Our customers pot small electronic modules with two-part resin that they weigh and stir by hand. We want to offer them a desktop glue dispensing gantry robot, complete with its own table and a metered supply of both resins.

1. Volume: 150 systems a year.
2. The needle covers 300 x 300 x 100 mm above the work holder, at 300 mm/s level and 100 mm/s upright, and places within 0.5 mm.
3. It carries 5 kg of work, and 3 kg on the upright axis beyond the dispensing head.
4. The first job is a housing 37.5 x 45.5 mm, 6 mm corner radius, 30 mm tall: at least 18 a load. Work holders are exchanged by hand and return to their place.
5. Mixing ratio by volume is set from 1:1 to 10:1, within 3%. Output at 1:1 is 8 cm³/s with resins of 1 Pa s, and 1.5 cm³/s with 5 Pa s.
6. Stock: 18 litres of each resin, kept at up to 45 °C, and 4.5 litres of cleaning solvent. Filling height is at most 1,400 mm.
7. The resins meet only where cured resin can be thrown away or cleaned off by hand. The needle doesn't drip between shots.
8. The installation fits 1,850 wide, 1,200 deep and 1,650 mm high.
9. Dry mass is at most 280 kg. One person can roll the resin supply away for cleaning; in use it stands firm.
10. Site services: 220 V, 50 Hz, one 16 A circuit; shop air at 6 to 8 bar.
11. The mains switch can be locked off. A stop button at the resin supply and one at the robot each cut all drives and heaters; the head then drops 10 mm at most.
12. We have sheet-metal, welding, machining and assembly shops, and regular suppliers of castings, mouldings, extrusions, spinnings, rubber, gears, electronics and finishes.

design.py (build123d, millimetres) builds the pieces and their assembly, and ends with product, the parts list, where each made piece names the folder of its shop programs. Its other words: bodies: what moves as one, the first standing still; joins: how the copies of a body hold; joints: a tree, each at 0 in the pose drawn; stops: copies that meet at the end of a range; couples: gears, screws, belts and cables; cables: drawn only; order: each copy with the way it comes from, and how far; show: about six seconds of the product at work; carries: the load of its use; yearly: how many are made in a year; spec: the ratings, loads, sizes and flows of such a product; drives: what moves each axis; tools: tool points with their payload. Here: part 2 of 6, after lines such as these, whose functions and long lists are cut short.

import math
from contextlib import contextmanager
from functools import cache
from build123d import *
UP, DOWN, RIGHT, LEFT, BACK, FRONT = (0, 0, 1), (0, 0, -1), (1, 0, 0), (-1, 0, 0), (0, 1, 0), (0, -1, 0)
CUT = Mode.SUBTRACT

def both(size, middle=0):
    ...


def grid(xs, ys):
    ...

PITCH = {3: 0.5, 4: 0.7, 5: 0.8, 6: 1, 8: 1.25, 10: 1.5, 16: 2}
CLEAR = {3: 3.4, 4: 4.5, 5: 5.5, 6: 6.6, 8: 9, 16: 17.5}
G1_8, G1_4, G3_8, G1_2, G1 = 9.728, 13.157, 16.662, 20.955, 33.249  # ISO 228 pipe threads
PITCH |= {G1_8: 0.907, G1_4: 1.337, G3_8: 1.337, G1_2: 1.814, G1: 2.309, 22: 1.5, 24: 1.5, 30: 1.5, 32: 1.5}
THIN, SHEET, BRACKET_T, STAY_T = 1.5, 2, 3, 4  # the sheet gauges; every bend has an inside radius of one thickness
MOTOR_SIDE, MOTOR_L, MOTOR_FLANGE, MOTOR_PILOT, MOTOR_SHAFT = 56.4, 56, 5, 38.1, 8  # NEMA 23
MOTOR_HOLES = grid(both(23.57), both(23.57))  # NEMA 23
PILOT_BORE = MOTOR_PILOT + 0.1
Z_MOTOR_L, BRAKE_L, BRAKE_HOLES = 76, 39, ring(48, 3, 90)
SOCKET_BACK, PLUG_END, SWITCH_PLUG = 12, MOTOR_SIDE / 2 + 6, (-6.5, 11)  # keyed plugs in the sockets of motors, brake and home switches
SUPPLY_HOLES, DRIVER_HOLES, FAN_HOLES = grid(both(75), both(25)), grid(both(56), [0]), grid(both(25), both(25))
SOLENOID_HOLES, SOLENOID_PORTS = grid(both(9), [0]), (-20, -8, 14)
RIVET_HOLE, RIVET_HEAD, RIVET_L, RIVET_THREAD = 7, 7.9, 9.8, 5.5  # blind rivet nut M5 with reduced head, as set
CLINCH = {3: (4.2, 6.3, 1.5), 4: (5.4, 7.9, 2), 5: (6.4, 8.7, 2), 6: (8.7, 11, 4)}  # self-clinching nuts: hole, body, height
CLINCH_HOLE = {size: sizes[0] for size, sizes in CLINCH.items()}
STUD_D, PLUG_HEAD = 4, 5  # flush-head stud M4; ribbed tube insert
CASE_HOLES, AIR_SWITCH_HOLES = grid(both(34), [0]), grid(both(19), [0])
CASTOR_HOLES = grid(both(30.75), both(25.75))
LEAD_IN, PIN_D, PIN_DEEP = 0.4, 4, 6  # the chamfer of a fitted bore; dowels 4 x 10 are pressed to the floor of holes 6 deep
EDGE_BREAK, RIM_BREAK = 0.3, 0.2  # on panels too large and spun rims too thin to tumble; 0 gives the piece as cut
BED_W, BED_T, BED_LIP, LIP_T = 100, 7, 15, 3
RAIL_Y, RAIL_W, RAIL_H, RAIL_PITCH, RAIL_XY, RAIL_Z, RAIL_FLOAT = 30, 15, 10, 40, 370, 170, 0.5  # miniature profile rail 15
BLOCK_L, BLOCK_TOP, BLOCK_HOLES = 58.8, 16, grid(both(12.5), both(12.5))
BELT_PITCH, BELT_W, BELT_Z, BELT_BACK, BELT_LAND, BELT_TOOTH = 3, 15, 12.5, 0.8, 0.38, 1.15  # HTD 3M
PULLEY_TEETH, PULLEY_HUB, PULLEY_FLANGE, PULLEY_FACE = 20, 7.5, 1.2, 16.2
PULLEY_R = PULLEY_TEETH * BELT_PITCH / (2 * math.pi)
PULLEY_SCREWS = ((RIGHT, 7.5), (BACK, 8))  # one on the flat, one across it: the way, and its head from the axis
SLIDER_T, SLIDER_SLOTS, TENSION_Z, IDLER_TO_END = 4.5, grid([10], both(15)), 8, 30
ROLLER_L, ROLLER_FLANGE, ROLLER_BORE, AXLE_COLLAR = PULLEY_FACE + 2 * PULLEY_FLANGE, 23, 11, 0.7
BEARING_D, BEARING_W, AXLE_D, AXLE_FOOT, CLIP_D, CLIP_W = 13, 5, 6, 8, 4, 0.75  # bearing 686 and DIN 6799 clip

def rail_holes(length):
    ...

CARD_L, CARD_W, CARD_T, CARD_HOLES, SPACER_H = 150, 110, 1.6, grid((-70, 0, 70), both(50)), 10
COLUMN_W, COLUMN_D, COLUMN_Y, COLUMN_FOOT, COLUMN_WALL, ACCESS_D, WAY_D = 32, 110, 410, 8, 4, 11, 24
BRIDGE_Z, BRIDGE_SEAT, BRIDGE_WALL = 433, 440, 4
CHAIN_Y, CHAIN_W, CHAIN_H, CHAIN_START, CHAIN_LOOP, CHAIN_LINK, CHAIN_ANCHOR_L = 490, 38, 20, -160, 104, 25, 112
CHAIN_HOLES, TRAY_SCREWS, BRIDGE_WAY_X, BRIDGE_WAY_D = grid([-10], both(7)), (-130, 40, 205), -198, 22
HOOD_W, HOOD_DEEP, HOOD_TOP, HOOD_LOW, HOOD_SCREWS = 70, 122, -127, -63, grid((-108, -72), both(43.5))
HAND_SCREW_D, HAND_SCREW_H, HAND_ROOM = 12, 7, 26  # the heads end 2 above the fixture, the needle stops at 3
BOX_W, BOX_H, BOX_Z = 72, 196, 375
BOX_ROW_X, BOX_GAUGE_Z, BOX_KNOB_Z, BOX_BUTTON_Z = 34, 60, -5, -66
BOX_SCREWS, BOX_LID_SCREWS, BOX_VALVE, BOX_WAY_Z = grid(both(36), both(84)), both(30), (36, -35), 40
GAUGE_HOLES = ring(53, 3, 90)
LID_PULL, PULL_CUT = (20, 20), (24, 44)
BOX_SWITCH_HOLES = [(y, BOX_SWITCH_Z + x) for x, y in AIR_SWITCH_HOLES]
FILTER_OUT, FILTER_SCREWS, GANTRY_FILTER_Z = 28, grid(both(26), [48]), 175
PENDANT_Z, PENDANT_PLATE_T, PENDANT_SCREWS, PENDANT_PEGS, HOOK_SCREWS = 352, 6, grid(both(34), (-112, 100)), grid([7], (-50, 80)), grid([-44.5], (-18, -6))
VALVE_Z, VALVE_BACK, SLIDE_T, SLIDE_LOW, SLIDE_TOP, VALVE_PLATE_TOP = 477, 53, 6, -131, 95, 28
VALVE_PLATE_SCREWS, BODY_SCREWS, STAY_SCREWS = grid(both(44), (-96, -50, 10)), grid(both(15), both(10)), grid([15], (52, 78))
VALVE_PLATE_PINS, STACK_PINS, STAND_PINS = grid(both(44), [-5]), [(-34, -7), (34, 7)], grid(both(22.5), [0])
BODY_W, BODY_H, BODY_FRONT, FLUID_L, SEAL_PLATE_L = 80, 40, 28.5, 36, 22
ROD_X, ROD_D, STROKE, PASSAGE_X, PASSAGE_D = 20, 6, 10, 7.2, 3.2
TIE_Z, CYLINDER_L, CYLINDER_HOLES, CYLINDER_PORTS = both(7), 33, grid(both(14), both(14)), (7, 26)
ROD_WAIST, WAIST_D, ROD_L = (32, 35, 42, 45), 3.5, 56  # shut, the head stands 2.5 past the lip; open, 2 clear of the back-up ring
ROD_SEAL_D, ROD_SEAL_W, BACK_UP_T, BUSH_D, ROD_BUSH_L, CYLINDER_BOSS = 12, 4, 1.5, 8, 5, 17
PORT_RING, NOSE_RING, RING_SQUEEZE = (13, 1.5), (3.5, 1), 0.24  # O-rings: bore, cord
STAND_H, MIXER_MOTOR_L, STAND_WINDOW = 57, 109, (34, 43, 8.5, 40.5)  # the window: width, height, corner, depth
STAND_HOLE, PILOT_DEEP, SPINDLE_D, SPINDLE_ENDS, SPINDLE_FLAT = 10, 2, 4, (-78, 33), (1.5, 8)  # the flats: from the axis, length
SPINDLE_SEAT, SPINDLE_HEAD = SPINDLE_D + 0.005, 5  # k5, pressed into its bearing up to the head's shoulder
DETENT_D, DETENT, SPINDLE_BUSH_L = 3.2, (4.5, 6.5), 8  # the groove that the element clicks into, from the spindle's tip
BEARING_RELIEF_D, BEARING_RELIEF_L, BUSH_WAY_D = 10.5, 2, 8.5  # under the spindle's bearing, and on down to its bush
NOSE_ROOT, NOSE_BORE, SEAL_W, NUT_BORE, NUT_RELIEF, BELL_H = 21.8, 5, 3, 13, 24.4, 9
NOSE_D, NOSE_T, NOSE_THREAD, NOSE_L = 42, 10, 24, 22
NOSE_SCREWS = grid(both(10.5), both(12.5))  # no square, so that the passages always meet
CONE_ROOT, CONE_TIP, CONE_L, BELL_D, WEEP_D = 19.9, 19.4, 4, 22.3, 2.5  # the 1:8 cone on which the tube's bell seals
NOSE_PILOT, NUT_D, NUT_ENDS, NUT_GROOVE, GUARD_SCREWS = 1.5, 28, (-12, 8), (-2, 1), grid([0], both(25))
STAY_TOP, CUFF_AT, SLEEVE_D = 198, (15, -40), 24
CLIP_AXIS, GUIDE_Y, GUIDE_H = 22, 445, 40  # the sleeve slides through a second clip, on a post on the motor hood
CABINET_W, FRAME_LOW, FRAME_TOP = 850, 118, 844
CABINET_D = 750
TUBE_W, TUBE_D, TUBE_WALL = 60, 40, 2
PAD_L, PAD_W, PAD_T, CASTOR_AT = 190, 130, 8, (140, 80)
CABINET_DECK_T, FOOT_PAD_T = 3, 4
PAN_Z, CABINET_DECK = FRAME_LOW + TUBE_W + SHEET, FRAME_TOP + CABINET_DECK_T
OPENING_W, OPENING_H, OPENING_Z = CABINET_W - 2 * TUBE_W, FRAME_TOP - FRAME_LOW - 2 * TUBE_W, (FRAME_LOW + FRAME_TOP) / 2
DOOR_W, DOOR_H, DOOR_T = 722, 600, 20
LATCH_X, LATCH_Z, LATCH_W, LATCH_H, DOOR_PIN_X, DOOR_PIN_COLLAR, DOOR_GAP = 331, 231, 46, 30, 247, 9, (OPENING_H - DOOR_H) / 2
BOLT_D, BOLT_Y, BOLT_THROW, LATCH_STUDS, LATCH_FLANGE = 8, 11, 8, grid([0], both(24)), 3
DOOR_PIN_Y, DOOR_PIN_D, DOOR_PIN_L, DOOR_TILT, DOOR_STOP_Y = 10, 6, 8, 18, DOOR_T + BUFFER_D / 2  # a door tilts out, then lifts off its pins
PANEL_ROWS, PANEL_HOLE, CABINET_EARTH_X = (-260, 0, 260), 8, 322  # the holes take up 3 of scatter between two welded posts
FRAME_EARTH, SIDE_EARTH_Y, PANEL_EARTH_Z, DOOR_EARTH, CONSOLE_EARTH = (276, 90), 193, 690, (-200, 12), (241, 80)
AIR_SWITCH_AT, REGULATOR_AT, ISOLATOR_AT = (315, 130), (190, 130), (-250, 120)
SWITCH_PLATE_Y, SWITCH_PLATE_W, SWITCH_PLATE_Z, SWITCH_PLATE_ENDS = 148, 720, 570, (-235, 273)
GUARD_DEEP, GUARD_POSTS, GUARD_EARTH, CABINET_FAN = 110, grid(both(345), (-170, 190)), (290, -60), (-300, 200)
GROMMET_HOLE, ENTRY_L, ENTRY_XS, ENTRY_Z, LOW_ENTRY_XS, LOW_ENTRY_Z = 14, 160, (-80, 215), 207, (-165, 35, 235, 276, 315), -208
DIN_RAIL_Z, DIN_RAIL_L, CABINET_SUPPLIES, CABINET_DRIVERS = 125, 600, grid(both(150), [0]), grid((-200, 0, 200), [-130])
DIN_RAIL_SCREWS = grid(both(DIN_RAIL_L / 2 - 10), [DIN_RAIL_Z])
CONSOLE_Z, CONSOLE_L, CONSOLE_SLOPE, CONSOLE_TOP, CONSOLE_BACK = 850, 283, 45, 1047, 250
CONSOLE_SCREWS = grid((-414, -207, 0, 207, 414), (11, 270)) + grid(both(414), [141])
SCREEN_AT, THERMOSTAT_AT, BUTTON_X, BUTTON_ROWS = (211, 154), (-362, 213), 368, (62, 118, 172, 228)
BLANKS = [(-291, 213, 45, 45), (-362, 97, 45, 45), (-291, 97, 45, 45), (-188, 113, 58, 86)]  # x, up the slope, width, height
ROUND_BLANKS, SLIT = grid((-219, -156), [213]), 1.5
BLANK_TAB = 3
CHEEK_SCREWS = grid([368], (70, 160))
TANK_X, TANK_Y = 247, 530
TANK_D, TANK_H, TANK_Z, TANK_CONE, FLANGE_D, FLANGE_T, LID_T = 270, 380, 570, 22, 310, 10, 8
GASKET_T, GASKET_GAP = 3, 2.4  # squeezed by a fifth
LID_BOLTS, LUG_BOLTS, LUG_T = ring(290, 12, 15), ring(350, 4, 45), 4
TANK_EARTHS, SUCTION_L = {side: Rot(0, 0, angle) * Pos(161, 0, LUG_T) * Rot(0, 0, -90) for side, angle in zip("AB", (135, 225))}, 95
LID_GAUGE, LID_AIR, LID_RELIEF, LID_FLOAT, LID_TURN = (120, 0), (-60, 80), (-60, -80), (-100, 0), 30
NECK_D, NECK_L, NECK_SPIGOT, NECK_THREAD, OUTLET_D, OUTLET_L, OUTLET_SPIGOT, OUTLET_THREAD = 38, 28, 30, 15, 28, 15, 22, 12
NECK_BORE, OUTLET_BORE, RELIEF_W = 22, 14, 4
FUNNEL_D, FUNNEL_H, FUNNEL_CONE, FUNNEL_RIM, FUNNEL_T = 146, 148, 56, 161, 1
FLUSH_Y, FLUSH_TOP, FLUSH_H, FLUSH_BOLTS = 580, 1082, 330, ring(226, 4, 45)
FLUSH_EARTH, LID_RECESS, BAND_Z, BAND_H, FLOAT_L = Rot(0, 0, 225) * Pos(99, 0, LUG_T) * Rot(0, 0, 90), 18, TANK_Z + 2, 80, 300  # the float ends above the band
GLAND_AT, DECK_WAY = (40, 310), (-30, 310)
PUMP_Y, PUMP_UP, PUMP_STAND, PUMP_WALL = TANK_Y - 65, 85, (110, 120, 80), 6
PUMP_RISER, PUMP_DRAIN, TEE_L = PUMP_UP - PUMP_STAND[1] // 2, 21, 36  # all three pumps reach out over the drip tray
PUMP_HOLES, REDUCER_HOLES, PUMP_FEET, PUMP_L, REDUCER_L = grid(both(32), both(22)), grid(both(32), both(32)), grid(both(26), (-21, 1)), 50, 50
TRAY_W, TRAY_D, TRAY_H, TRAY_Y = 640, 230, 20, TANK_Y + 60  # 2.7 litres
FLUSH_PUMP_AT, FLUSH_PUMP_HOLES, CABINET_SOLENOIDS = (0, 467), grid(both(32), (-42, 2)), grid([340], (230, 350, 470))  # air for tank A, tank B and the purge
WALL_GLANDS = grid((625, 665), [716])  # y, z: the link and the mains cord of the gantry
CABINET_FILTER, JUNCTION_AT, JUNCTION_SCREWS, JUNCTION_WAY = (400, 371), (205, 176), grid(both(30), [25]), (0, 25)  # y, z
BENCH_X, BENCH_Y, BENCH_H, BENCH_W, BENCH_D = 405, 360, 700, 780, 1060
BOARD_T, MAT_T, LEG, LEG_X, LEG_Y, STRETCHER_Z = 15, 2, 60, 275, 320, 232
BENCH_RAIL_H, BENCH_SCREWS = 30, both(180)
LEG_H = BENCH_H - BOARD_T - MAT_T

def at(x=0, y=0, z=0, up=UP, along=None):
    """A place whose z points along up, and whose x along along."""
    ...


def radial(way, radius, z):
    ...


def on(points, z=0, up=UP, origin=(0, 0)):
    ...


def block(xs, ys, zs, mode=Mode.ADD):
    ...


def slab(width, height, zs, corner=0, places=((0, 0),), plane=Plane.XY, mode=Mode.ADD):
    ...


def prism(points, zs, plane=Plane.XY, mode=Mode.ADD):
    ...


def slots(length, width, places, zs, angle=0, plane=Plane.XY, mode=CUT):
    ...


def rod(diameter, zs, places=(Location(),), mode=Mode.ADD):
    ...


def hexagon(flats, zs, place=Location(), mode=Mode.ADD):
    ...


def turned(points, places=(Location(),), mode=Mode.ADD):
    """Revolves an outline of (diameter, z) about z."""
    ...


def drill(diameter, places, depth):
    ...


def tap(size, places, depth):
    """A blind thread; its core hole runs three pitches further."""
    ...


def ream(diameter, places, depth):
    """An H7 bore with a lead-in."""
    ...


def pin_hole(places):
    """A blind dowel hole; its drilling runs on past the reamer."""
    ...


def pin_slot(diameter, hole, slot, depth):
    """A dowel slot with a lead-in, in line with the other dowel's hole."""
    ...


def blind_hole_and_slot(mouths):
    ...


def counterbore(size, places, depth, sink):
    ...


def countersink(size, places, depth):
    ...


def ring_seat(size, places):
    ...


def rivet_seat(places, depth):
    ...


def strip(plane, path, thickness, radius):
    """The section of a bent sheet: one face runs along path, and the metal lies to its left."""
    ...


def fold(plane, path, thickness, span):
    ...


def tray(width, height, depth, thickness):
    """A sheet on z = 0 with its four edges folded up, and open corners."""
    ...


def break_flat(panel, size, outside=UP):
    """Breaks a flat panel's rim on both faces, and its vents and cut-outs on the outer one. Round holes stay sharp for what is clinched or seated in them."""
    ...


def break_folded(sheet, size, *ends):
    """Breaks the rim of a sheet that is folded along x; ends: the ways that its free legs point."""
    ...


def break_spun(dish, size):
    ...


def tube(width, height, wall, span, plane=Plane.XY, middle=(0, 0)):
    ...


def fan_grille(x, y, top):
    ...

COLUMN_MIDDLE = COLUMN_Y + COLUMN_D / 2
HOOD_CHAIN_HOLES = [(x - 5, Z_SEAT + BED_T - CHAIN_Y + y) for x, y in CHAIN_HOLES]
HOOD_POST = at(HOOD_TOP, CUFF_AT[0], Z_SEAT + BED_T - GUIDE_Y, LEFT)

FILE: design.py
@cache
def make_motor_hood():
    """Round the Z motor, from the back of its bed; its top carries the drag chain."""
    half, relief = HOOD_W / 2, 2 * THIN + 0.5
    with BuildPart() as hood:
        fold(Plane.XY, [(HOOD_LOW, half), (HOOD_TOP, half), (HOOD_TOP, -half), (HOOD_LOW, -half)], THIN, (relief - HOOD_DEEP, -relief))
        fold(Plane.XZ, [(HOOD_TOP, -HOOD_DEEP / 2), (HOOD_TOP, -HOOD_DEEP), (HOOD_LOW, -HOOD_DEEP)], THIN, both(half - relief))
        for side in (-1, 1):
            foot = [(side * BED_W / 2, 0), (side * (half - THIN), 0), (side * (half - THIN), -HOOD_DEEP / 2)]
            fold(Plane.YZ, foot[::side], THIN, (HOOD_TOP + relief, HOOD_LOW))
        drill(CLEAR[3], on(HOOD_SCREWS), THIN)
        drill(CLINCH_HOLE[3], [at(HOOD_TOP, y, z, LEFT) for y, z in HOOD_CHAIN_HOLES], THIN)
        drill(5, [HOOD_POST], THIN)
    return hood.part


@cache
def make_chain_tray(edge_break=EDGE_BREAK):
    with BuildPart() as guide:
        fold(Plane.YZ, [(-29, 0), (24, 0), (24, 14)], THIN, (CHAIN_START - 20, 220))
        drill(CLEAR[3], on(grid(TRAY_SCREWS, [-23.5]), THIN) + on(CHAIN_HOLES, THIN, origin=(CHAIN_START, 0)), THIN)
        break_folded(guide, edge_break, FRONT, UP)
    return guide.part


BOX_FRONT = at(COLUMN_D / 2, 0, BOX_ROW_X, RIGHT, DOWN)
BOX_GROMMET = at(0, BOX_H / 2, BOX_ROW_X, BACK)


@cache
def make_air_box():
    """Its back lies on the left column: x to the front, y up."""
    with BuildPart() as box:
        tray(COLUMN_D, BOX_H, BOX_W - THIN, THIN)
        block(both(COLUMN_D / 2 - 2 * THIN), both(BOX_H / 2), (BOX_W - 2 * THIN, BOX_W), CUT)  # room for the bends of the lid
        drill(CLEAR[4], on(BOX_SCREWS, THIN), THIN)
        drill(CLEAR[3], on(SOLENOID_HOLES, THIN, origin=(-BOX_VALVE[0], BOX_VALVE[1])) + on(BOX_SWITCH_HOLES, THIN), THIN)
        drill(ACCESS_D, on([(0, BOX_WAY_Z), (COLUMN_MIDDLE - BRIDGE_SEAT + TENSION_Z, BRIDGE_Z - BOX_Z)], THIN), THIN)
        for diameter, z in ((43, BOX_GAUGE_Z), (30.5, BOX_KNOB_Z), (16.2, BOX_BUTTON_Z)):
            drill(diameter, [BOX_FRONT * at(0, z)], THIN)
        drill(CLINCH_HOLE[3], [BOX_FRONT * place for place in on(GAUGE_HOLES, origin=(0, BOX_GAUGE_Z))], THIN)
        drill(CLINCH_HOLE[3], [at(x, side * BOX_H / 2, BOX_W - 11, (0, side, 0)) for x in BOX_LID_SCREWS for side in (-1, 1)], THIN)
        drill(14, [BOX_GROMMET, at(0, -BOX_H / 2, BOX_ROW_X, FRONT)], THIN)
    return box.part


@cache
def make_air_box_lid():
    half = BOX_H / 2 + THIN
    with BuildPart() as lid:
        fold(Plane.YZ, [(half, -17), (half, 0), (-half, 0), (-half, -17)], THIN, both(COLUMN_D / 2))
        drill(CLEAR[3], [at(x, side * half, -11, (0, side, 0)) for x in BOX_LID_SCREWS for side in (-1, 1)], THIN)
        slab(*PULL_CUT, (-THIN, 0), 0, [LID_PULL], mode=CUT)
    return lid.part


@cache
def make_filter_bracket():
    with BuildPart() as bracket:
        fold(Plane.XZ, [(-FILTER_OUT, 58), (-FILTER_OUT, 25), (21, 25)], BRACKET_T, both(33))
        drill(30.5, [at(z=25 + BRACKET_T)], BRACKET_T)
        drill(CLEAR[4], [at(-FILTER_OUT, y, z, LEFT) for y, z in FILTER_SCREWS], BRACKET_T)
    return bracket.part


@cache
def make_pendant_plate():
    with BuildPart() as plate:
        slab(102, 254, (0, PENDANT_PLATE_T), 4)
        countersink(4, on(PENDANT_SCREWS, PENDANT_PLATE_T), PENDANT_PLATE_T)
        drill(CLEAR[4], on(PENDANT_PEGS + HOOK_SCREWS, PENDANT_PLATE_T), PENDANT_PLATE_T)
    return plate.part


@cache
def make_lead_hook():
    with BuildPart() as hook:
        fold(Plane.YZ, [(-25, 0), (8, 0), (8, 35), (22, 35)], BRACKET_T, both(9))
        drill(CLEAR[4], on([(0, y) for x, y in HOOK_SCREWS], BRACKET_T), BRACKET_T)
    return hook.part


@cache
def make_motion_card():
    with BuildPart() as card:
        slab(CARD_L, CARD_W, (0, CARD_T))
        drill(3.2, on(CARD_HOLES, CARD_T), CARD_T)
    return card.part


# ---------------------------------------------------------------- pieces: mixing valve
@cache
def make_mix_body():
    low, top = both(BODY_H / 2)
    half = [(BODY_W / 2, -BODY_FRONT), (BODY_W / 2, 18), (29, 29), (29, VALVE_BACK)]
    with BuildPart() as body:
        prism(half + [(-x, y) for x, y in half[::-1]], (low, top))
        fillet(body.edges().filter_by(Axis.Z).filter_by(lambda edge: abs(edge.center().Y - 29) < 1), 9)
        drill(7.5, [at(x, -BODY_FRONT, 0, FRONT) for x in both(ROD_X)], BODY_FRONT + 3)  # the rods' heads move in here
        for side in (-1, 1):
            port = [at(side * BODY_W / 2, 0, 0, (side, 0, 0))]
            tap(G1_8, port, 9)
            drill(PASSAGE_D, port, BODY_W / 2 - PASSAGE_X + 0.5)
        drill(PASSAGE_D, on(grid(both(PASSAGE_X), [0]), low, DOWN), BODY_H / 2 + 1.5)  # A and B stay apart
        ream(BEARING_D, [at(z=top)], BEARING_W)  # 624 bearing
        drill(BEARING_RELIEF_D, [at(z=top)], BEARING_W + BEARING_RELIEF_L)  # only the outer ring bears on the shoulder
        drill(BUSH_WAY_D, [at(z=top)], BODY_H - NOSE_PILOT - SEAL_W - SPINDLE_BUSH_L)  # a stepped mandrel presses the bush flush with this floor
        ream(BUSH_D, [at(z=low, up=DOWN)], BODY_H)  # bush, lip seal and the nose's pilot
        pin_hole(on(STAND_PINS, top))
        blind_hole_and_slot([at(x, -BODY_FRONT, z, FRONT) for x, z in STACK_PINS])
        tap(3, on(NOSE_SCREWS, low, DOWN), 7)
        tap(4, on(MOTOR_HOLES, top), 10)
        tap(5, [at(0, -BODY_FRONT, z, FRONT) for z in TIE_Z], 10)
        tap(5, [at(x, VALVE_BACK, z, BACK) for x, z in BODY_SCREWS], 12)
    return body.part


@cache
def make_fluid_body():
    """z runs from the mix body toward the cylinders."""
    bores, ring_floor = grid(both(ROD_X), [0]), PORT_RING[1] * (1 - RING_SQUEEZE)
    with BuildPart() as body:
        slab(BODY_W, 28, (0, FLUID_L), 2)
        drill(8, on(bores, FLUID_L), FLUID_L)
        ream(ROD_SEAL_D, on(bores, FLUID_L), ROD_SEAL_W)
        ring_seat(PORT_RING, on(bores, 0, DOWN))
        ream(ROD_SEAL_D, on(bores, ring_floor, DOWN), BACK_UP_T + ROD_SEAL_W - ring_floor)  # the shut-off seal and its back-up ring
        pin_hole(on(STACK_PINS, FLUID_L) + on(STACK_PINS, 0, DOWN))
        drill(CLEAR[5], on(grid([0], TIE_Z), FLUID_L), FLUID_L)
        for side in (-1, 1):
            port = [at(side * BODY_W / 2, 0, FLUID_L / 2, (side, 0, 0))]
            tap(G1_4, port, 9)
            drill(6, port, BODY_W / 2 - ROD_X)
    return body.part


@cache
def make_seal_plate():
    bores = on(grid(both(ROD_X), [0]), SEAL_PLATE_L)
    with BuildPart() as plate:
        slab(BODY_W, BODY_H, (0, SEAL_PLATE_L), 3)
        drill(ROD_D + 0.3, bores, SEAL_PLATE_L)
        drill(14, bores, STROKE + 6)
        ream(CYLINDER_BOSS, bores, PILOT_DEEP)  # the cylinder's pilot and the rod's bush lie in line
        ream(BUSH_D, [bore * at(z=-STROKE - 6) for bore in bores], ROD_BUSH_L)
        ream(PIN_D, on(STACK_PINS[:1], 0, DOWN), SEAL_PLATE_L)
        pin_slot(PIN_D, *on(STACK_PINS, 0, DOWN), PIN_DEEP)
        drill(3, [at(x, -BODY_H / 2, 10, FRONT) for x in both(ROD_X)], BODY_H / 2)  # a worn seal weeps here, not into its cylinder
        counterbore(5, on(grid([0], TIE_Z), SEAL_PLATE_L), SEAL_PLATE_L, 6)
        for x in both(ROD_X):
            tap(4, on(CYLINDER_HOLES, SEAL_PLATE_L, origin=(x, 0)), 10)
    return plate.part


@cache
def make_valve_rod():
    """From the cylinder's rod: the waist bridges the front seal when open, and the head sucks back as it closes."""
    with BuildPart() as spool:
        turned([(0, -8), (4, -8), (5, -7.5), (5, -2), (3.8, -2), (3.8, 0), (ROD_D, 0), *zip((ROD_D, WAIST_D, WAIST_D, ROD_D), ROD_WAIST),
                (ROD_D, ROD_L - 1.5), (ROD_D - 1, ROD_L), (0, ROD_L)])
    return spool.part


@cache
def make_motor_stand():
    width, height, corner, depth = STAND_WINDOW
    with BuildPart() as stand:
        slab(2 * BODY_FRONT, 2 * BODY_FRONT, (0, STAND_H))
        slab(width, height, (BODY_FRONT - depth, BODY_FRONT), corner, [(0, STAND_H / 2)], Plane.XZ, CUT)  # the coupling's window
        drill(PILOT_BORE, [at(z=STAND_H)], PILOT_DEEP)
        drill(22, [at(z=STAND_H)], 10)
        drill(STAND_HOLE, [at(up=DOWN)], 10)
        blind_hole_and_slot(on(STAND_PINS, 0, DOWN))
        drill(5, on(MOTOR_HOLES, STAND_H), STAND_H)
        tap(3, [at(x, -BODY_FRONT, STAND_H / 2 + z, FRONT) for x, z in GUARD_SCREWS], 5)
    return stand.part


@cache
def make_mixer_spindle():
    """From the top of its bearing; one flat takes the coupling's set screw, the other turns the element."""
    (low, top), (flat, length) = SPINDLE_ENDS, SPINDLE_FLAT
    with BuildPart() as spindle:
        turned([(0, low), (SPINDLE_D - 0.8, low), (SPINDLE_D, low + 0.7), (SPINDLE_D, 0), (SPINDLE_HEAD, 0), (SPINDLE_HEAD, top - 0.4), (SPINDLE_HEAD - 0.8, top), (0, top)])
        rod(SPINDLE_SEAT, (-BEARING_W, 0))
        turned([(DETENT_D, DETENT[0]), (SPINDLE_D, DETENT[0]), (SPINDLE_D, DETENT[1]), (DETENT_D, DETENT[1])], [at(z=low)], CUT)
        for zs in ((low, low + length), (top - length, top)):
            block((flat, SPINDLE_D), both(SPINDLE_D), zs, CUT)
    return spindle.part


@cache
def make_mixer_nose():
    with BuildPart() as nose:
        turned([(0, NOSE_PILOT), (7.37, NOSE_PILOT), (7.97, NOSE_PILOT - 0.3), (7.97, 0),
                (NOSE_D, 0), (NOSE_D, 0.5 - NOSE_T), (NOSE_D - 1, -NOSE_T), (NOSE_ROOT, -NOSE_T), (NOSE_ROOT, -NOSE_T - 3), (NOSE_THREAD, -NOSE_T - 3),
                (NOSE_THREAD, 1 - NOSE_L), (NOSE_THREAD - 2, -NOSE_L), (CONE_ROOT, -NOSE_L), (CONE_TIP, -NOSE_L - CONE_L), (0, -NOSE_L - CONE_L)])
        drill(NOSE_BORE, [at(z=NOSE_PILOT)], NOSE_PILOT + NOSE_L + CONE_L)
        ream(BUSH_D, [at(z=-NOSE_L - CONE_L, up=DOWN)], SEAL_W)  # a lip seal keeps mixed resin out of the bore
        drill(WEEP_D, [radial(BACK, NOSE_D / 2, -NOSE_T / 2)], NOSE_D / 2)  # the bore is packed with grease through here, and a worn seal shows here
        ring_seat(NOSE_RING, on(grid(both(PASSAGE_X), [0])))
        drill(PASSAGE_D, on(grid(both(PASSAGE_X), [0])), NOSE_L + CONE_L)
        counterbore(3, on(NOSE_SCREWS, -NOSE_T, DOWN), NOSE_T, 4)
    return nose.part


@cache
def make_coupling_guard():  # clear
    with BuildPart() as guard:
        slab(46, STAND_H + 4, (0, SHEET), 4)
        drill(CLEAR[3], on(GUARD_SCREWS, SHEET), SHEET)
    return guard.part


@cache
def make_mixer_nut():
    """From the nose's shoulder; knurled, to change the tube by hand. It draws the bell up the cone, and its bore backs the bell's wall."""
    low, top = NUT_ENDS
    with BuildPart() as nut:
        turned([(NOSE_THREAD, top), (NUT_D, top), (NUT_D, -BELL_H), (22, low), (NUT_BORE, low), (NUT_BORE, -BELL_H), (BELL_D + 0.1, -BELL_H),
                (BELL_D + 0.1, NUT_GROOVE[0]), (NUT_RELIEF, NUT_GROOVE[0]), (NUT_RELIEF, NUT_GROOVE[1]), (NOSE_THREAD, NUT_GROOVE[1])])
    return nut.part


@cache
def make_hose_stay():
    back = VALVE_BACK + SLIDE_T
    with BuildPart() as stay:
        fold(Plane.YZ, [(back, 42), (back, STAY_TOP), (CUFF_AT[1] - 10, STAY_TOP)], STAY_T, both(16, CUFF_AT[0]))
        drill(5, [at(*CUFF_AT, STAY_TOP)], STAY_T)
        drill(CLEAR[4], [at(x, back, z, BACK) for x, z in STAY_SCREWS], STAY_T)
    return stay.part


# ---------------------------------------------------------------- pieces: cabinet
POST_X = (CABINET_W - TUBE_W) / 2


@cache
def make_cabinet_post():
    """One drilling serves all four corners."""
    with BuildPart() as post:
        tube(TUBE_W, TUBE_D, TUBE_WALL, both((FRAME_TOP - FRAME_LOW) / 2))
        rivet_seat([at(TUBE_W / 2, 0, z, RIGHT) for z in PANEL_ROWS] + [at(0, TUBE_D / 2, z, BACK) for z in PANEL_ROWS], TUBE_WALL)
        drill(BOLT_D + 2, [at(-TUBE_W / 2, BOLT_Y - TUBE_D / 2, z, LEFT) for z in both(LATCH_Z)], TUBE_WALL)
    return post.part


@cache
def make_cross_rail():
    with BuildPart() as rail:
        tube(TUBE_D, TUBE_W, TUBE_WALL, both(OPENING_W / 2), Plane.YZ)
        drill(DOOR_PIN_D + 1, on(grid(both(DOOR_PIN_X), [DOOR_PIN_Y - TUBE_D / 2]), TUBE_W / 2), TUBE_WALL)
        rivet_seat([at(0, DOOR_STOP_Y - TUBE_D / 2, TUBE_W / 2)], TUBE_WALL)
    return rail.part


@cache
def make_side_rail():
    with BuildPart() as rail:
        tube(TUBE_D, TUBE_W, TUBE_WALL, both(CABINET_D / 2 - TUBE_D), Plane.YZ)
        drill(4.2, [at(z=-TUBE_W / 2, up=DOWN)], TUBE_WALL)  # vent for welding
    return rail.part


@cache
def make_corner_pad():
    with BuildPart() as pad:
        slab(PAD_L, PAD_W, both(PAD_T / 2), 4, [(PAD_L / 2, PAD_W / 2)])
        drill(CLEAR[16], [at(TUBE_W / 2, TUBE_D / 2, PAD_T / 2)], PAD_T)
        drill(8, on(CASTOR_HOLES, PAD_T / 2, origin=CASTOR_AT), PAD_T)
    return pad.part


@cache
def make_cabinet_floor():
    with BuildPart() as pan:
        block(both(CABINET_W / 2 - 20), (TUBE_D + 4, CABINET_D - TUBE_D - 4), (0, SHEET))
        block(both(OPENING_W / 2 - 35), (TUBE_D - 14, CABINET_D - TUBE_D + 14), (0, SHEET))
        for x in both(TANK_X):
            drill(CLEAR[6], on(PUMP_FEET, SHEET, origin=(x, PUMP_Y)), SHEET)
        drill(CLINCH_HOLE[4], on(FLUSH_PUMP_HOLES, SHEET, origin=FLUSH_PUMP_AT) + on(CASE_HOLES, SHEET, origin=REGULATOR_AT), SHEET)
        drill(CLINCH_HOLE[3], [place for valve in CABINET_SOLENOIDS for place in on(SOLENOID_HOLES, SHEET, origin=valve)], SHEET)
        drill(CLINCH_HOLE[3], on(AIR_SWITCH_HOLES, SHEET, origin=AIR_SWITCH_AT), SHEET)
        drill(STUD_D, on([FRAME_EARTH], SHEET), SHEET)
    return pan.part


CHEEK_FEET = [(side * x, y) for side in (-1, 1) for x, y in CHEEK_SCREWS]


@cache
def make_cabinet_deck(edge_break=EDGE_BREAK):
    top = CABINET_DECK_T
    with BuildPart() as deck:
        slab(CABINET_W, CABINET_D, (0, top), 4, [(0, CABINET_D / 2)])
        slab(660, 90, (0, top), 10, [(0, 95)], mode=CUT)  # leads to the console
        for x in both(TANK_X):
            drill(TANK_D + 6, [at(x, TANK_Y, top)], top)
            drill(CLINCH_HOLE[6], on(LUG_BOLTS, top, origin=(x, TANK_Y)), top)
        drill(FUNNEL_D + 6, [at(0, FLUSH_Y, top)], top)
        drill(CLINCH_HOLE[6], on(FLUSH_BOLTS, top, origin=(0, FLUSH_Y)), top)
        drill(32.5, [at(*GLAND_AT, top)], top)
        drill(30, [at(*DECK_WAY, top)], top)
        drill(CLINCH_HOLE[5], on(CHEEK_FEET, top), top)
        break_flat(deck, edge_break)
    return deck.part


def on_door_foot(x, depth):
    """On the inner face of a door's lower flange."""
    return at(x, THIN - DOOR_H / 2, depth, BACK)


@cache
def make_door():
    """Seen from inside. The front one leads to the electrics' cover and the air valves, the rear one to tanks, strainers and pumps."""
    with BuildPart() as door:
        tray(DOOR_W, DOOR_H, DOOR_T, THIN)
        slab(LATCH_W, LATCH_H, (0, THIN), 2, grid(both(LATCH_X), [LATCH_Z]), mode=CUT)
        slots(2 * (DOOR_T - BOLT_Y) + BOLT_D + 1, BOLT_D + 1, [(LATCH_Z, DOOR_T)], both(DOOR_W / 2), 90, Plane.YZ)
        drill(STUD_D, [spot for x in both(LATCH_X) for spot in on(LATCH_STUDS, THIN, origin=(x, LATCH_Z))] + [on_door_foot(*DOOR_EARTH)], THIN)
        drill(DOOR_PIN_D + 0.1, [on_door_foot(x, DOOR_PIN_Y) for x in both(DOOR_PIN_X)], THIN)
    return door.part


@cache
def make_door_pin():
    """Its collar stands on the sill; its spigot is welded into the door."""
    top = DOOR_GAP + 2 * THIN
    with BuildPart() as pin:
        turned([(0, -DOOR_PIN_L), (DOOR_PIN_D - 2, -DOOR_PIN_L), (DOOR_PIN_D, 0), (DOOR_PIN_COLLAR, 0), (DOOR_PIN_COLLAR, DOOR_GAP), (DOOR_PIN_D, DOOR_GAP),
                (DOOR_PIN_D, top - LEAD_IN), (DOOR_PIN_D - 2 * LEAD_IN, top), (0, top)])
    return pin.part


def wall_panel(earth_x):
    slab(CABINET_D - 16, FRAME_TOP - FRAME_LOW - 20, (0, SHEET), 4)
    drill(PANEL_HOLE, on(grid(both(SIDE_SCREW_X), PANEL_ROWS), SHEET), SHEET)
    drill(STUD_D, [at(earth_x, PANEL_EARTH_Z - OPENING_Z, SHEET)], SHEET)


SIDE_SCREW_X = (CABINET_D - TUBE_D) / 2
FILTER_ON_PANEL, JUNCTION_ON_PANEL, *GLANDS_ON_PANEL = [(y - CABINET_D / 2, z - OPENING_Z) for y, z in (CABINET_FILTER, JUNCTION_AT, *WALL_GLANDS)]
AIR_WAY = (FILTER_ON_PANEL[0] + 90, FILTER_ON_PANEL[1])


@cache
def make_left_panel(edge_break=EDGE_BREAK):
    with BuildPart() as panel:
        wall_panel(CABINET_D / 2 - SIDE_EARTH_Y)
        slots(80, 5, grid((130, 230), range(-270, -200, 12)) + grid((-130, -230), range(210, 280, 12)), (0, SHEET))  # air in at the front, out at the rear
        break_flat(panel, edge_break)
    return panel.part


@cache
def make_right_panel(edge_break=EDGE_BREAK):
    with BuildPart() as panel:
        wall_panel(SIDE_EARTH_Y - CABINET_D / 2)
        drill(CLINCH_HOLE[4], on(FILTER_SCREWS, SHEET, origin=FILTER_ON_PANEL) + on(JUNCTION_SCREWS, SHEET, origin=JUNCTION_ON_PANEL), SHEET)
        drill(14, on([AIR_WAY], SHEET) + on([JUNCTION_WAY], SHEET, origin=JUNCTION_ON_PANEL), SHEET)
        drill(16.2, on(GLANDS_ON_PANEL, SHEET), SHEET)
        break_flat(panel, edge_break)
    return panel.part

@cache
def make_switch_plate():
    """Carries the electrics; with its cover and the deck it shuts them off from the doors and the wet side. Seen from the front."""
    half, deep, top = SWITCH_PLATE_W / 2, SWITCH_PLATE_Y - TUBE_D, SWITCH_PLATE_ENDS[1]
    with BuildPart() as plate:
        fold(Plane.XZ, [(POST_X + 15, deep), (half, deep), (half, 0), (-half, 0), (-half, deep), (-POST_X - 15, deep)], SHEET, (-top, -SWITCH_PLATE_ENDS[0]))
        slab(2 * TUBE_D + 6, 2 * TUBE_W + 6, (deep - SHEET, deep), 0, grid(both(CABINET_W / 2), [top]), mode=CUT)  # round the side rails
        drill(PANEL_HOLE, on(grid(both(POST_X), [z + OPENING_Z - SWITCH_PLATE_Z for z in PANEL_ROWS[1:]]), deep), SHEET)
        drill(CLEAR[4], [place for supply in CABINET_SUPPLIES for place in on(SUPPLY_HOLES, origin=supply)], SHEET)
        drill(CLINCH_HOLE[4], [place for driver in CABINET_DRIVERS for place in on(DRIVER_HOLES, origin=driver)], SHEET)
        drill(CLINCH_HOLE[4], on(DIN_RAIL_SCREWS), SHEET)
        drill(CLINCH_HOLE[5], on(GUARD_POSTS), SHEET)
        drill(STUD_D, [at(CABINET_EARTH_X, DIN_RAIL_Z)], SHEET)
        drill(GROMMET_HOLE, on(grid(LOW_ENTRY_XS, [LOW_ENTRY_Z])), SHEET)
        slots(ENTRY_L, GROMMET_HOLE, grid(ENTRY_XS, [ENTRY_Z]), (-SHEET, 0))
        fan_grille(*CABINET_FAN, 0)
    return plate.part


@cache
def make_switch_cover():
    """Closes the electrics in front and below, and comes off only with a key; its slots are too narrow for a finger."""
    face, low, top = GUARD_DEEP + THIN, SWITCH_PLATE_ENDS[0] - 1 - THIN, FRAME_TOP - TUBE_W - 2 - SWITCH_PLATE_Z
    with BuildPart() as cover:
        fold(Plane.YZ, [(top, face), (low, face), (low, -SHEET)], THIN, both(SWITCH_PLATE_W / 2 + SHEET))
        drill(CLEAR[6], on(GUARD_POSTS, face), THIN)
        drill(STUD_D, on([GUARD_EARTH], face), THIN)
        slots(80, 4, grid(range(-50, 251, 100), range(-220, -189, 10)), (GUARD_DEEP, face))
    return cover.part


CONSOLE_FACE = at(up=(0, -math.sin(math.radians(CONSOLE_SLOPE)), math.cos(math.radians(CONSOLE_SLOPE))))


def under_console(depth, z):
    """The point (y, z) that lies depth under the console's face, z above its lower edge."""
    slope = math.radians(CONSOLE_SLOPE)
    return z / math.tan(slope) + depth / math.sin(slope), z


@cache
def make_console_hood(edge_break=EDGE_BREAK):
    top, edge = CONSOLE_TOP - CONSOLE_Z, (CONSOLE_FACE * Pos(0, 0, -THIN)).position
    with BuildPart() as hood:
        fold(Plane.YZ, [(CONSOLE_BACK, CABINET_DECK - CONSOLE_Z), (CONSOLE_BACK, top), under_console(THIN, top), (edge.Y, edge.Z)], SHEET, both(CABINET_W / 2))
        slab(CABINET_W - 46, 230, (-5, 0), 6, [(0, 139)], Plane(CONSOLE_FACE), CUT)
        drill(CLINCH_HOLE[5], [CONSOLE_FACE * place for place in on(CONSOLE_SCREWS, -THIN)], SHEET)
        drill(STUD_D, [at(CONSOLE_EARTH[0], CONSOLE_BACK, CONSOLE_EARTH[1], BACK)], SHEET)
        drill(22.3, [at(ISOLATOR_AT[0], CONSOLE_BACK, ISOLATOR_AT[1], BACK)], SHEET)  # IEC 60947-5-1
        break_folded(hood, edge_break)
    return hood.part


@cache
def make_right_cheek():
    low, top, back = CABINET_DECK - CONSOLE_Z, CONSOLE_TOP - CONSOLE_Z - SHEET, CONSOLE_BACK - SHEET
    with BuildPart() as cheek:
        prism([under_console(THIN + SHEET, low), (back, low), (back, top), under_console(THIN + SHEET, top)], (-SHEET, 0), Plane.YZ)
        fillet(cheek.edges().filter_by(Axis.X).group_by(Axis.Z)[-1], 2.5)
        block((-SHEET, 0), (47, 183), (low, low + 6), CUT)  # relief beside the foot
        fold(Plane.XZ, [(-70, low), (0, low), (0, low + 20)], SHEET, (-180, -50))
        drill(CLEAR[5], on(CHEEK_SCREWS, low + SHEET, origin=(-CABINET_W / 2, 0)), SHEET)
    return cheek.part


@cache
def make_left_cheek():
    with BuildPart() as cheek:
        add(make_right_cheek())
        mirror(about=Plane.YZ, mode=Mode.REPLACE)
    return cheek.part


@cache
def make_console_panel(edge_break=EDGE_BREAK):
    with BuildPart() as panel:
        slab(CABINET_W, CONSOLE_L, (-THIN, 0), 2, [(0, CONSOLE_L / 2)])
        slab(215, 152, (-THIN, 0), 0, [SCREEN_AT], mode=CUT)  # seven-inch screen
        slab(45, 45, (-THIN, 0), 0, [THERMOSTAT_AT], mode=CUT)  # IEC 61554, 48 x 48
        drill(22.3, on(grid([BUTTON_X], BUTTON_ROWS)), THIN)  # IEC 60947-5-1
        drill(CLEAR[5], on(CONSOLE_SCREWS), THIN)
        drill(CLEAR[4], on(grid([BLANKS[-1][0]], both(49, BLANKS[-1][1]))), THIN)
        with BuildSketch():  # blanks for options: slit round, and left on four tabs, the round ones on two
            for x, y, width, height in BLANKS:
                with Locations((x, y)):
                    Rectangle(width, height)
                    Rectangle(width - 2 * SLIT, height - 2 * SLIT, mode=CUT)
                    Rectangle(width, BLANK_TAB, mode=CUT)
                    Rectangle(BLANK_TAB, height, mode=CUT)
            with Locations(*ROUND_BLANKS):
                Circle(22.3 / 2)
                Circle(22.3 / 2 - SLIT, mode=CUT)
                Rectangle(24, BLANK_TAB, mode=CUT)
        extrude(amount=THIN, both=True, mode=CUT)
        break_flat(panel, edge_break)
    return panel.part


def shell(diameter, height, wall):
    turned([(diameter - 2 * wall, 0), (diameter, 0), (diameter, height), (diameter - 2 * wall, height)])


@cache
def make_tank_shell():  # 21 litres
    with BuildPart() as tank:
        shell(TANK_D, TANK_H, SHEET)
    return tank.part


TANK_BOTTOM = [(OUTLET_SPIGOT / 2 + 0.1, -TANK_CONE - 14), (25, -TANK_CONE - 14), (TANK_D / 2, -14), (TANK_D / 2, 0)]  # radius, z
FUNNEL = [(NECK_SPIGOT / 2 + 0.1, 0), (NECK_D / 2 + 2, 0), (FUNNEL_D / 2, FUNNEL_CONE), (FUNNEL_D / 2, FUNNEL_H - FUNNEL_T), (FUNNEL_RIM / 2, FUNNEL_H - FUNNEL_T)]
FUNNEL_LID = [(CLEAR[4] / 2, -LID_RECESS), (FUNNEL_D / 2 - 3, -LID_RECESS), (FUNNEL_D / 2 - 3, 0), (FUNNEL_RIM / 2, 0)]


@cache
def make_tank_bottom():
    with BuildPart() as bottom:
        revolve(strip(Plane.XZ, TANK_BOTTOM, SHEET, 4 * SHEET), Axis.Z)
    return bottom.part


@cache
def make_funnel(edge_break=RIM_BREAK):
    with BuildPart() as funnel:
        revolve(strip(Plane.XZ, FUNNEL, FUNNEL_T, 2 * FUNNEL_T), Axis.Z)
        break_spun(funnel, edge_break)
    return funnel.part


@cache
def make_funnel_lid(edge_break=RIM_BREAK):
    with BuildPart() as lid:
        revolve(strip(Plane.XZ, FUNNEL_LID, FUNNEL_T, 2 * FUNNEL_T), Axis.Z)
        break_spun(lid, edge_break)
    return lid.part


@cache
def make_tank_flange(edge_break=EDGE_BREAK):
    with BuildPart() as flange:
        rod(FLANGE_D, (0, FLANGE_T))
        drill(TANK_D + 0.4, [at(z=FLANGE_T)], FLANGE_T)
        drill(8, on(LID_BOLTS, FLANGE_T), FLANGE_T)
        break_flat(flange, edge_break)
    return flange.part


@cache
def make_tank_gasket():
    with BuildPart() as gasket:
        rod(FLANGE_D, (0, GASKET_T))
        drill(TANK_D - 2 * SHEET, [at(z=GASKET_T)], GASKET_T)
        drill(CLEAR[8], on(LID_BOLTS, GASKET_T), GASKET_T)
    return gasket.part


@cache
def make_tank_lid(edge_break=EDGE_BREAK):
    with BuildPart() as lid:
        rod(FLANGE_D, (-LID_T, 0))
        drill(CLEAR[8], on(LID_BOLTS), LID_T)
        drill(NECK_SPIGOT + 0.2, [at()], LID_T)
        drill(G1_4, on([LID_GAUGE, LID_AIR, LID_RELIEF]), LID_T)
        drill(G1_2, on([LID_FLOAT]), LID_T)
        break_flat(lid, edge_break)
    return lid.part


def lug_ring(bore, bolts, studs):
    with BuildPart() as collar:
        with BuildSketch():
            Circle(bore / 2 + 12)
            for angle in (45, 135):
                SlotCenterToCenter(2 * math.hypot(*bolts[0]), 24, rotation=angle)
            Circle(bore / 2 + 0.2, mode=CUT)
        extrude(amount=LUG_T)
        drill(CLEAR[6], on(bolts, LUG_T), LUG_T)
        drill(STUD_D, studs, LUG_T)
    return collar.part


@cache
def make_tank_lugs():
    return lug_ring(TANK_D, LUG_BOLTS, list(TANK_EARTHS.values()))


@cache
def make_flush_lugs():
    return lug_ring(FUNNEL_D, FLUSH_BOLTS, [FLUSH_EARTH])


def thread_root(thread):
    return round(thread - 1.5 * PITCH[thread], 1)


def weld_nipple(diameter, length, spigot, thread, thread_l, bore):
    """Welded on at z = 0; the thread, with its relief, points up."""
    root, relief, end = thread_root(thread), length + RELIEF_W, length + thread_l
    with BuildPart() as nipple:
        turned([(bore, -1), (spigot, -1), (spigot, 0), (diameter, 0), (diameter, length), (root, length), (root, relief), (thread, relief),
                (thread, end - 1.5), (thread - 3, end), (bore, end)])
    return nipple.part


@cache
def make_fill_neck():
    return weld_nipple(NECK_D, NECK_L, NECK_SPIGOT, G1, NECK_THREAD, NECK_BORE)


@cache
def make_tank_outlet():
    return weld_nipple(OUTLET_D, OUTLET_L, OUTLET_SPIGOT, G1_2, OUTLET_THREAD, OUTLET_BORE)


@cache
def make_flush_shell():  # 5 litres
    with BuildPart() as tank:
        shell(FUNNEL_D, FLUSH_H, THIN)
    return tank.part


@cache
def make_flush_bottom():
    with BuildPart() as bottom:
        rod(FUNNEL_D, (-SHEET, 0))
        drill(OUTLET_SPIGOT + 0.2, [at()], SHEET)
    return bottom.part


@cache
def make_flush_rim():
    with BuildPart() as rim:
        rod(FUNNEL_RIM, (-SHEET, 0))
        drill(FUNNEL_D + 0.4, [at()], SHEET)
    return rim.part


@cache
def make_pump_stand():
    """A length of box section; z is the shafts' axis, y points up."""
    length, height, width = PUMP_STAND
    with BuildPart() as stand:
        tube(height, width, PUMP_WALL, both(length / 2), Plane.YZ)
        drill(PILOT_BORE, [at(z=width / 2)], width)
        drill(6, on(PUMP_HOLES, width / 2) + [at(x, -height / 2, z, FRONT) for x, z in PUMP_FEET], PUMP_WALL)
        drill(12, [at(0, -height / 2, PUMP_DRAIN, FRONT)], PUMP_WALL)  # what the gland weeps runs into the tray
        drill(5, on(REDUCER_HOLES, -width / 2, DOWN), PUMP_WALL)
    return stand.part


@cache
def make_drip_tray():
    half = TRAY_D / 2
    with BuildPart() as pan:
        fold(Plane.YZ, [(-half, TRAY_H), (-half, 0), (half, 0), (half, TRAY_H)], THIN, both(TRAY_W / 2 - THIN))
    return pan.part


@cache
def make_tray_end():
    with BuildPart() as end:
        block(both(TRAY_D / 2), (0, TRAY_H), (0, THIN))
        fillet(end.edges().filter_by(Axis.Z).group_by(Axis.Y)[0], 2 * THIN)
    return end.part


# ---------------------------------------------------------------- pieces: table
BENCH_FIXINGS = grid(BENCH_SCREWS, both(LEG_Y)) + grid(both(LEG_X), BENCH_SCREWS)


@cache
def make_table_leg():
    with BuildPart() as leg:
        tube(LEG, LEG, TUBE_WALL, (PLUG_HEAD, LEG_H))
    return leg.part


@cache
def make_table_stretcher():
    with BuildPart() as stretcher:
        tube(LEG, LEG, TUBE_WALL, both(LEG_Y - LEG / 2), Plane.YZ)
        drill(4.2, [at(z=-LEG / 2, up=DOWN)], TUBE_WALL)  # vent for welding
    return stretcher.part


def table_rail(half):
    with BuildPart() as rail:
        tube(LEG, BENCH_RAIL_H, TUBE_WALL, both(half), Plane.YZ, (0, -BENCH_RAIL_H / 2))
        drill(CLEAR[5], on(grid(BENCH_SCREWS, [0])), TUBE_WALL)
        drill(12, on(grid(BENCH_SCREWS, [0]), -BENCH_RAIL_H, DOWN), TUBE_WALL)
    return rail.part


@cache
def make_table_end_rail():
    return table_rail(LEG_X - LEG / 2)


@cache
def make_table_side_rail():
    return table_rail(LEG_Y - LEG / 2)


@cache
def make_table_top():
    """Underside up."""
    with BuildPart() as top:
        slab(BENCH_W, BENCH_D, (-BOARD_T, 0), 3)
        drill(3.3, on(BENCH_FIXINGS), 11.5)
    return top.part


@cache
def make_table_mat():
    with BuildPart() as mat:
        slab(BENCH_W, BENCH_D, (0, MAT_T), 3)
    return mat.part


# ---------------------------------------------------------------- bought parts: fasteners, bearings, seals
def shank(size, length):
    return [(size, 0.12 * size - length), (0.76 * size, -length), (0, -length)]


@cache
def make_cap_screw(size, length):
    head, key = {3: (5.5, 2.5), 4: (7, 3), 5: (8.5, 4), 6: (10, 5)}[size]
    with BuildPart() as screw:
        turned([(0, size), (0.9 * head, size), (head, 0.9 * size), (head, 0), (size, 0), *shank(size, length)])
        hexagon(key, (0.45 * size, size), mode=CUT)
    return screw.part


@cache
def make_button_screw(size, length):
    with BuildPart() as screw:
        turned([(0, 0.55 * size), (0.8 * size, 0.55 * size), (1.4 * size, 0.37 * size), (1.9 * size, 0.08 * size), (1.9 * size, 0), (size, 0), *shank(size, length)])
        hexagon({3: 2, 4: 2.5, 5: 3}[size], (0.22 * size, size), mode=CUT)
    return screw.part


@cache
def make_flanged_screw():
    with BuildPart() as screw:
        add(make_button_screw(5, 12))
        rod(11.8, (0, 1))
    return screw.part


@cache
def make_sunk_screw(size, length):
    with BuildPart() as screw:
        turned([(0, 0), (2.24 * size, 0), (size, -0.62 * size), *shank(size, length)])
        hexagon({3: 2, 4: 2.5, 5: 3}[size], (-0.44 * size, 0), mode=CUT)
    return screw.part


@cache
def make_bolt(size, length):
    flats, head = {6: (10, 4), 8: (13, 5.3)}[size]
    with BuildPart() as bolt:
        turned([(0, 0), (size, 0), *shank(size, length)])
        hexagon(flats, (0, head))
    return bolt.part


@cache
def make_set_screw():
    with BuildPart() as screw:
        turned([(0, 0), (4, 0), *shank(4, 4)])
        hexagon(2, (-1.6, 0), mode=CUT)
    return screw.part


@cache
def make_wood_screw():
    with BuildPart() as screw:
        turned([(0, 4), (6.1, 4), (9.1, 2.3), (9.1, 0), (4.8, 0), (4.8, -9.2), (1, -13), (0, -13)])
        slab(4.4, 1, (1.8, 4), mode=CUT)
        slab(1, 4.4, (1.8, 4), mode=CUT)
    return screw.part


@cache
def make_nut(size, flats, height):
    with BuildPart() as nut:
        hexagon(flats, (0, height))
        rod(size, (0, height), mode=CUT)
    return nut.part


@cache
def make_round(*outline):
    """A bought part that is a plain body of revolution."""
    with BuildPart() as part:
        turned(outline)
    return part.part


def make_ring(bore, outside, width):
    return make_round((bore, 0), (outside, 0), (outside, width), (bore, width))


def make_dowel(size, length):
    return make_round((0, 0), (0.8 * size, 0), (size, 0.1 * size), (size, length - 0.1 * size), (0.8 * size, length), (0, length))


def make_hand_screw():
    """Knurled, to free the fixture without a key."""
    return make_round((0, HAND_SCREW_H), (HAND_SCREW_D - 1, HAND_SCREW_H), (HAND_SCREW_D, HAND_SCREW_H - 0.5), (HAND_SCREW_D, 0), (5, 0), *shank(5, 12))


def make_spindle_bush():
    bore, top = SPINDLE_D + 0.03, SPINDLE_BUSH_L
    return make_round((bore, 0), (BUSH_D - 0.6, 0), (BUSH_D + 0.03, 0.5), (BUSH_D + 0.03, top), (bore, top))


def make_lip_seal(bore, outside, width):
    """A PTFE jacket as fitted; a stainless spring in its cup presses the lips."""
    flare, tight = 0.06, 0.09
    return make_round((bore, 0), (outside + tight, 0), (outside + tight, width), (outside - 1, width), ((bore + outside) / 2, width / 2),
                      (bore + 1, width), (bore - flare, width), (bore, width / 2))


@cache
def make_o_ring(bore, cord):
    with BuildPart() as seal:
        Torus((bore + cord) / 2, cord / 2)
    return seal.part


def make_cable_bush(hole, bore, length):
    return make_round((bore, 1), (hole + 2.5, 1), (hole + 2.5, 0), (hole + 0.3, 0), (hole + 0.3, 1 - length), (hole - 0.3, -length), (bore, -length))


@cache
def make_tube_plug(width, height, wall):
    with BuildPart() as plug:
        slab(width, height, (0, PLUG_HEAD), 2 * wall)
        chamfer(plug.edges().group_by(Axis.Z)[-1], 1.5)
        slab(width - 2 * wall - 2.4, height - 2 * wall - 2.4, (-17, 0), wall)
        for z in (-5, -10, -15):  # ribs, drawn as the tube bends them
            slab(width - 2 * wall, height - 2 * wall, (z, z + 1), wall)
        slab(width - 2 * wall - 5.6, height - 2 * wall - 5.6, (-17, 0), 1, mode=CUT)
    return plug.part


@cache
def make_hose_clip():
    with BuildPart() as clip:
        add(make_ring(21.2, 22.6, 9))
        block((11, 19), both(9), (0, 9))  # worm screw
    return clip.part


def make_stud(size):
    return make_round((0, 0), (size, 0), (size, 9.5), (size - 0.9, 10), (0, 10))


@cache
def make_guide_post():
    with BuildPart() as post:
        hexagon(10, (0, GUIDE_H))
        drill(5, [at(z=GUIDE_H), at(up=DOWN)], 10)
    return post.part


@cache
def make_lock_nut():
    with BuildPart() as nut:
        add(make_nut(4, 7, 3.2))
        turned([(4, 3.2), (6.6, 3.2), (5.6, 5), (4, 5)])
    return nut.part


def make_grommet(hole, bore, panel):
    return make_round((bore, 3), (hole + 3, 3), (hole + 5, 0), (hole, 0), (hole, -panel), (hole + 2, -panel), (hole, -panel - 2), (bore, -panel - 2))


@cache
def make_entry_strip():
    with BuildPart() as entry:
        for lip, zs in ((5, (0, 3)), (0, (-SHEET, 0)), (1.5, (-SHEET - 1.5, -SHEET))):
            slots(ENTRY_L + lip, GROMMET_HOLE + lip, [(0, 0)], zs, mode=Mode.ADD)
        slots(ENTRY_L - 6, GROMMET_HOLE - 6, [(0, 0)], (-SHEET - 1.5, 3))
    return entry.part


def make_clinch_nut(size):
    hole, body, height = CLINCH[size]
    return make_round((size, -0.9), (hole, -0.9), (hole, 0), (body, 0), (body, height), (size, height))


def make_rivet_nut():
    neck = RIVET_THREAD - RIVET_L
    return make_round((5.6, 0), (RIVET_HEAD, 0), (RIVET_HOLE, (RIVET_HOLE - RIVET_HEAD) / 2), (RIVET_HOLE, 0.4 - RIVET_L), (RIVET_HOLE - 0.8, -RIVET_L),
                      (5, -RIVET_L), (5, neck), (5.6, neck))


@cache
def make_e_clip():
    with BuildPart() as clip:
        add(make_ring(CLIP_D, 9, 0.7))
        block((0, 5), both(1.7), (0, 0.7), CUT)
    return clip.part


@cache
def make_standoff(size, length):
    with BuildPart() as spacer:
        hexagon({3: 5.5, 4: 7, 5: 8}[size], (0, length))
        rod(size, (-size - 2, 0))
        drill(size, [at(z=length)], 2 * size)
    return spacer.part


@cache
def make_eye():
    with BuildPart() as tag:
        add(make_ring(4.3, 8, 0.8))
        block((3, 9), both(2.5), (0, 0.8))
        block((8, 18), both(2.5), (0, 5))
    return tag.part


# ---------------------------------------------------------------- bought parts: drives
def rail_bar(length, play, mode=Mode.ADD):
    wide, waist = RAIL_W / 2 + play, 6.3 + play
    half = [(wide, -play), (wide, 4.5), (waist, 5.8), (waist, 6.8), (wide, 8), (wide, RAIL_H + play)]
    prism(half + [(-y, z) for y, z in half[::-1]], both(length / 2), Plane.YZ, mode)


@cache
def make_rail(length):
    with BuildPart() as rail:
        rail_bar(length, 0)
        counterbore(3, on(grid(rail_holes(length), [0]), RAIL_H), RAIL_H, 4.5)
    return rail.part


@cache
def make_guide_block():
    with BuildPart() as guide:
        slab(43.4, 32, (4, BLOCK_TOP))
        slab(BLOCK_L, 31, (4, BLOCK_TOP - 0.6))  # end caps with their wipers
        rail_bar(BLOCK_L, 0.05, CUT)
        drill(3, on(BLOCK_HOLES, BLOCK_TOP), 4)
    return guide.part


def keyed_plug(z):
    """The socket in the side of a motor or brake, with its lead's plug in it."""
    block((MOTOR_SIDE / 2 - 2, PLUG_END - 2), both(8), both(4, z))
    block((PLUG_END - 2, PLUG_END), both(7), both(3, z))


@cache
def make_motor(length, braked=False):
    with BuildPart() as motor:
        slab(MOTOR_SIDE, MOTOR_SIDE, (-length, 0), 4)
        slab(20, 20, (-length, -MOTOR_FLANGE), 4.8, grid(both(28.8), both(28.8)), mode=CUT)  # room for the screws' heads
        rod(MOTOR_PILOT, (0, 1.6))
        keyed_plug(SOCKET_BACK - length)
        drill(5.1, on(MOTOR_HOLES), MOTOR_FLANGE)
        drill(MOTOR_SHAFT + 0.1, [at(z=1.6)], length + 1.6 if braked else length - 4)
        if braked:
            drill(3, [at(z=-length, up=DOWN) * spot for spot in on(BRAKE_HOLES)], 7)
    return motor.part


def flat_shaft(zs, mode=Mode.ADD):
    with BuildSketch(Plane.XY.offset(zs[0])) as section:
        Circle(MOTOR_SHAFT / 2)
        with Locations((MOTOR_SHAFT / 2, 0)):
            Rectangle(1, MOTOR_SHAFT, mode=CUT)
    extrude(section.sketch, amount=zs[1] - zs[0], mode=mode)


@cache
def make_rotor(length, braked=False):
    with BuildPart() as rotor:
        rod(MOTOR_SHAFT, (-length - 2 if braked else 6 - length, 3))
        flat_shaft((3, 21))
        if braked:
            flat_shaft((-length - 14, -length - 2))
    return rotor.part


@cache
def make_brake():
    with BuildPart() as brake:
        turned([(15, 0), (56, 0), (56, BRAKE_L), (15, BRAKE_L), (15, 8.2), (42, 8.2), (42, 2.8), (15, 2.8)])  # flange, armature and coil round the disc
        drill(3.2, on(BRAKE_HOLES, BRAKE_L), BRAKE_L)
        keyed_plug(BRAKE_L - SOCKET_BACK)
    return brake.part


@cache
def make_brake_disc():
    with BuildPart() as disc:
        rod(40, (3, 8))
        rod(14, (8, 13))
        flat_shaft((3, 13), CUT)
    return disc.part


def toothed_rim(z):
    """The teeth between two flanges, from z up."""
    with BuildSketch(Plane.XY.offset(z + PULLEY_FLANGE)) as teeth:
        Circle(PULLEY_R - BELT_LAND)
        with PolarLocations(PULLEY_R - BELT_LAND - 0.2, PULLEY_TEETH):
            Circle(1.08, mode=CUT)
    extrude(teeth.sketch, amount=PULLEY_FACE)
    rod(ROLLER_FLANGE, (0, PULLEY_FLANGE), [at(z=z), at(z=z + PULLEY_FLANGE + PULLEY_FACE)])


@cache
def make_pulley():
    with BuildPart() as pulley:
        toothed_rim(PULLEY_HUB)
        rod(16, (0, PULLEY_HUB))
        rod(MOTOR_SHAFT, (0, 30), mode=CUT)
        drill(4, [radial(way, 8, PULLEY_HUB / 2) for way, _ in PULLEY_SCREWS], 6)
    return pulley.part


@cache
def make_idler_roller():
    with BuildPart() as roller:
        toothed_rim(0)
        drill(ROLLER_BORE, [at(z=ROLLER_L)], ROLLER_L)
        ream(BEARING_D - 0.015, [at(z=ROLLER_L), at(up=DOWN)], BEARING_W)  # N7: the outer rings turn
    return roller.part
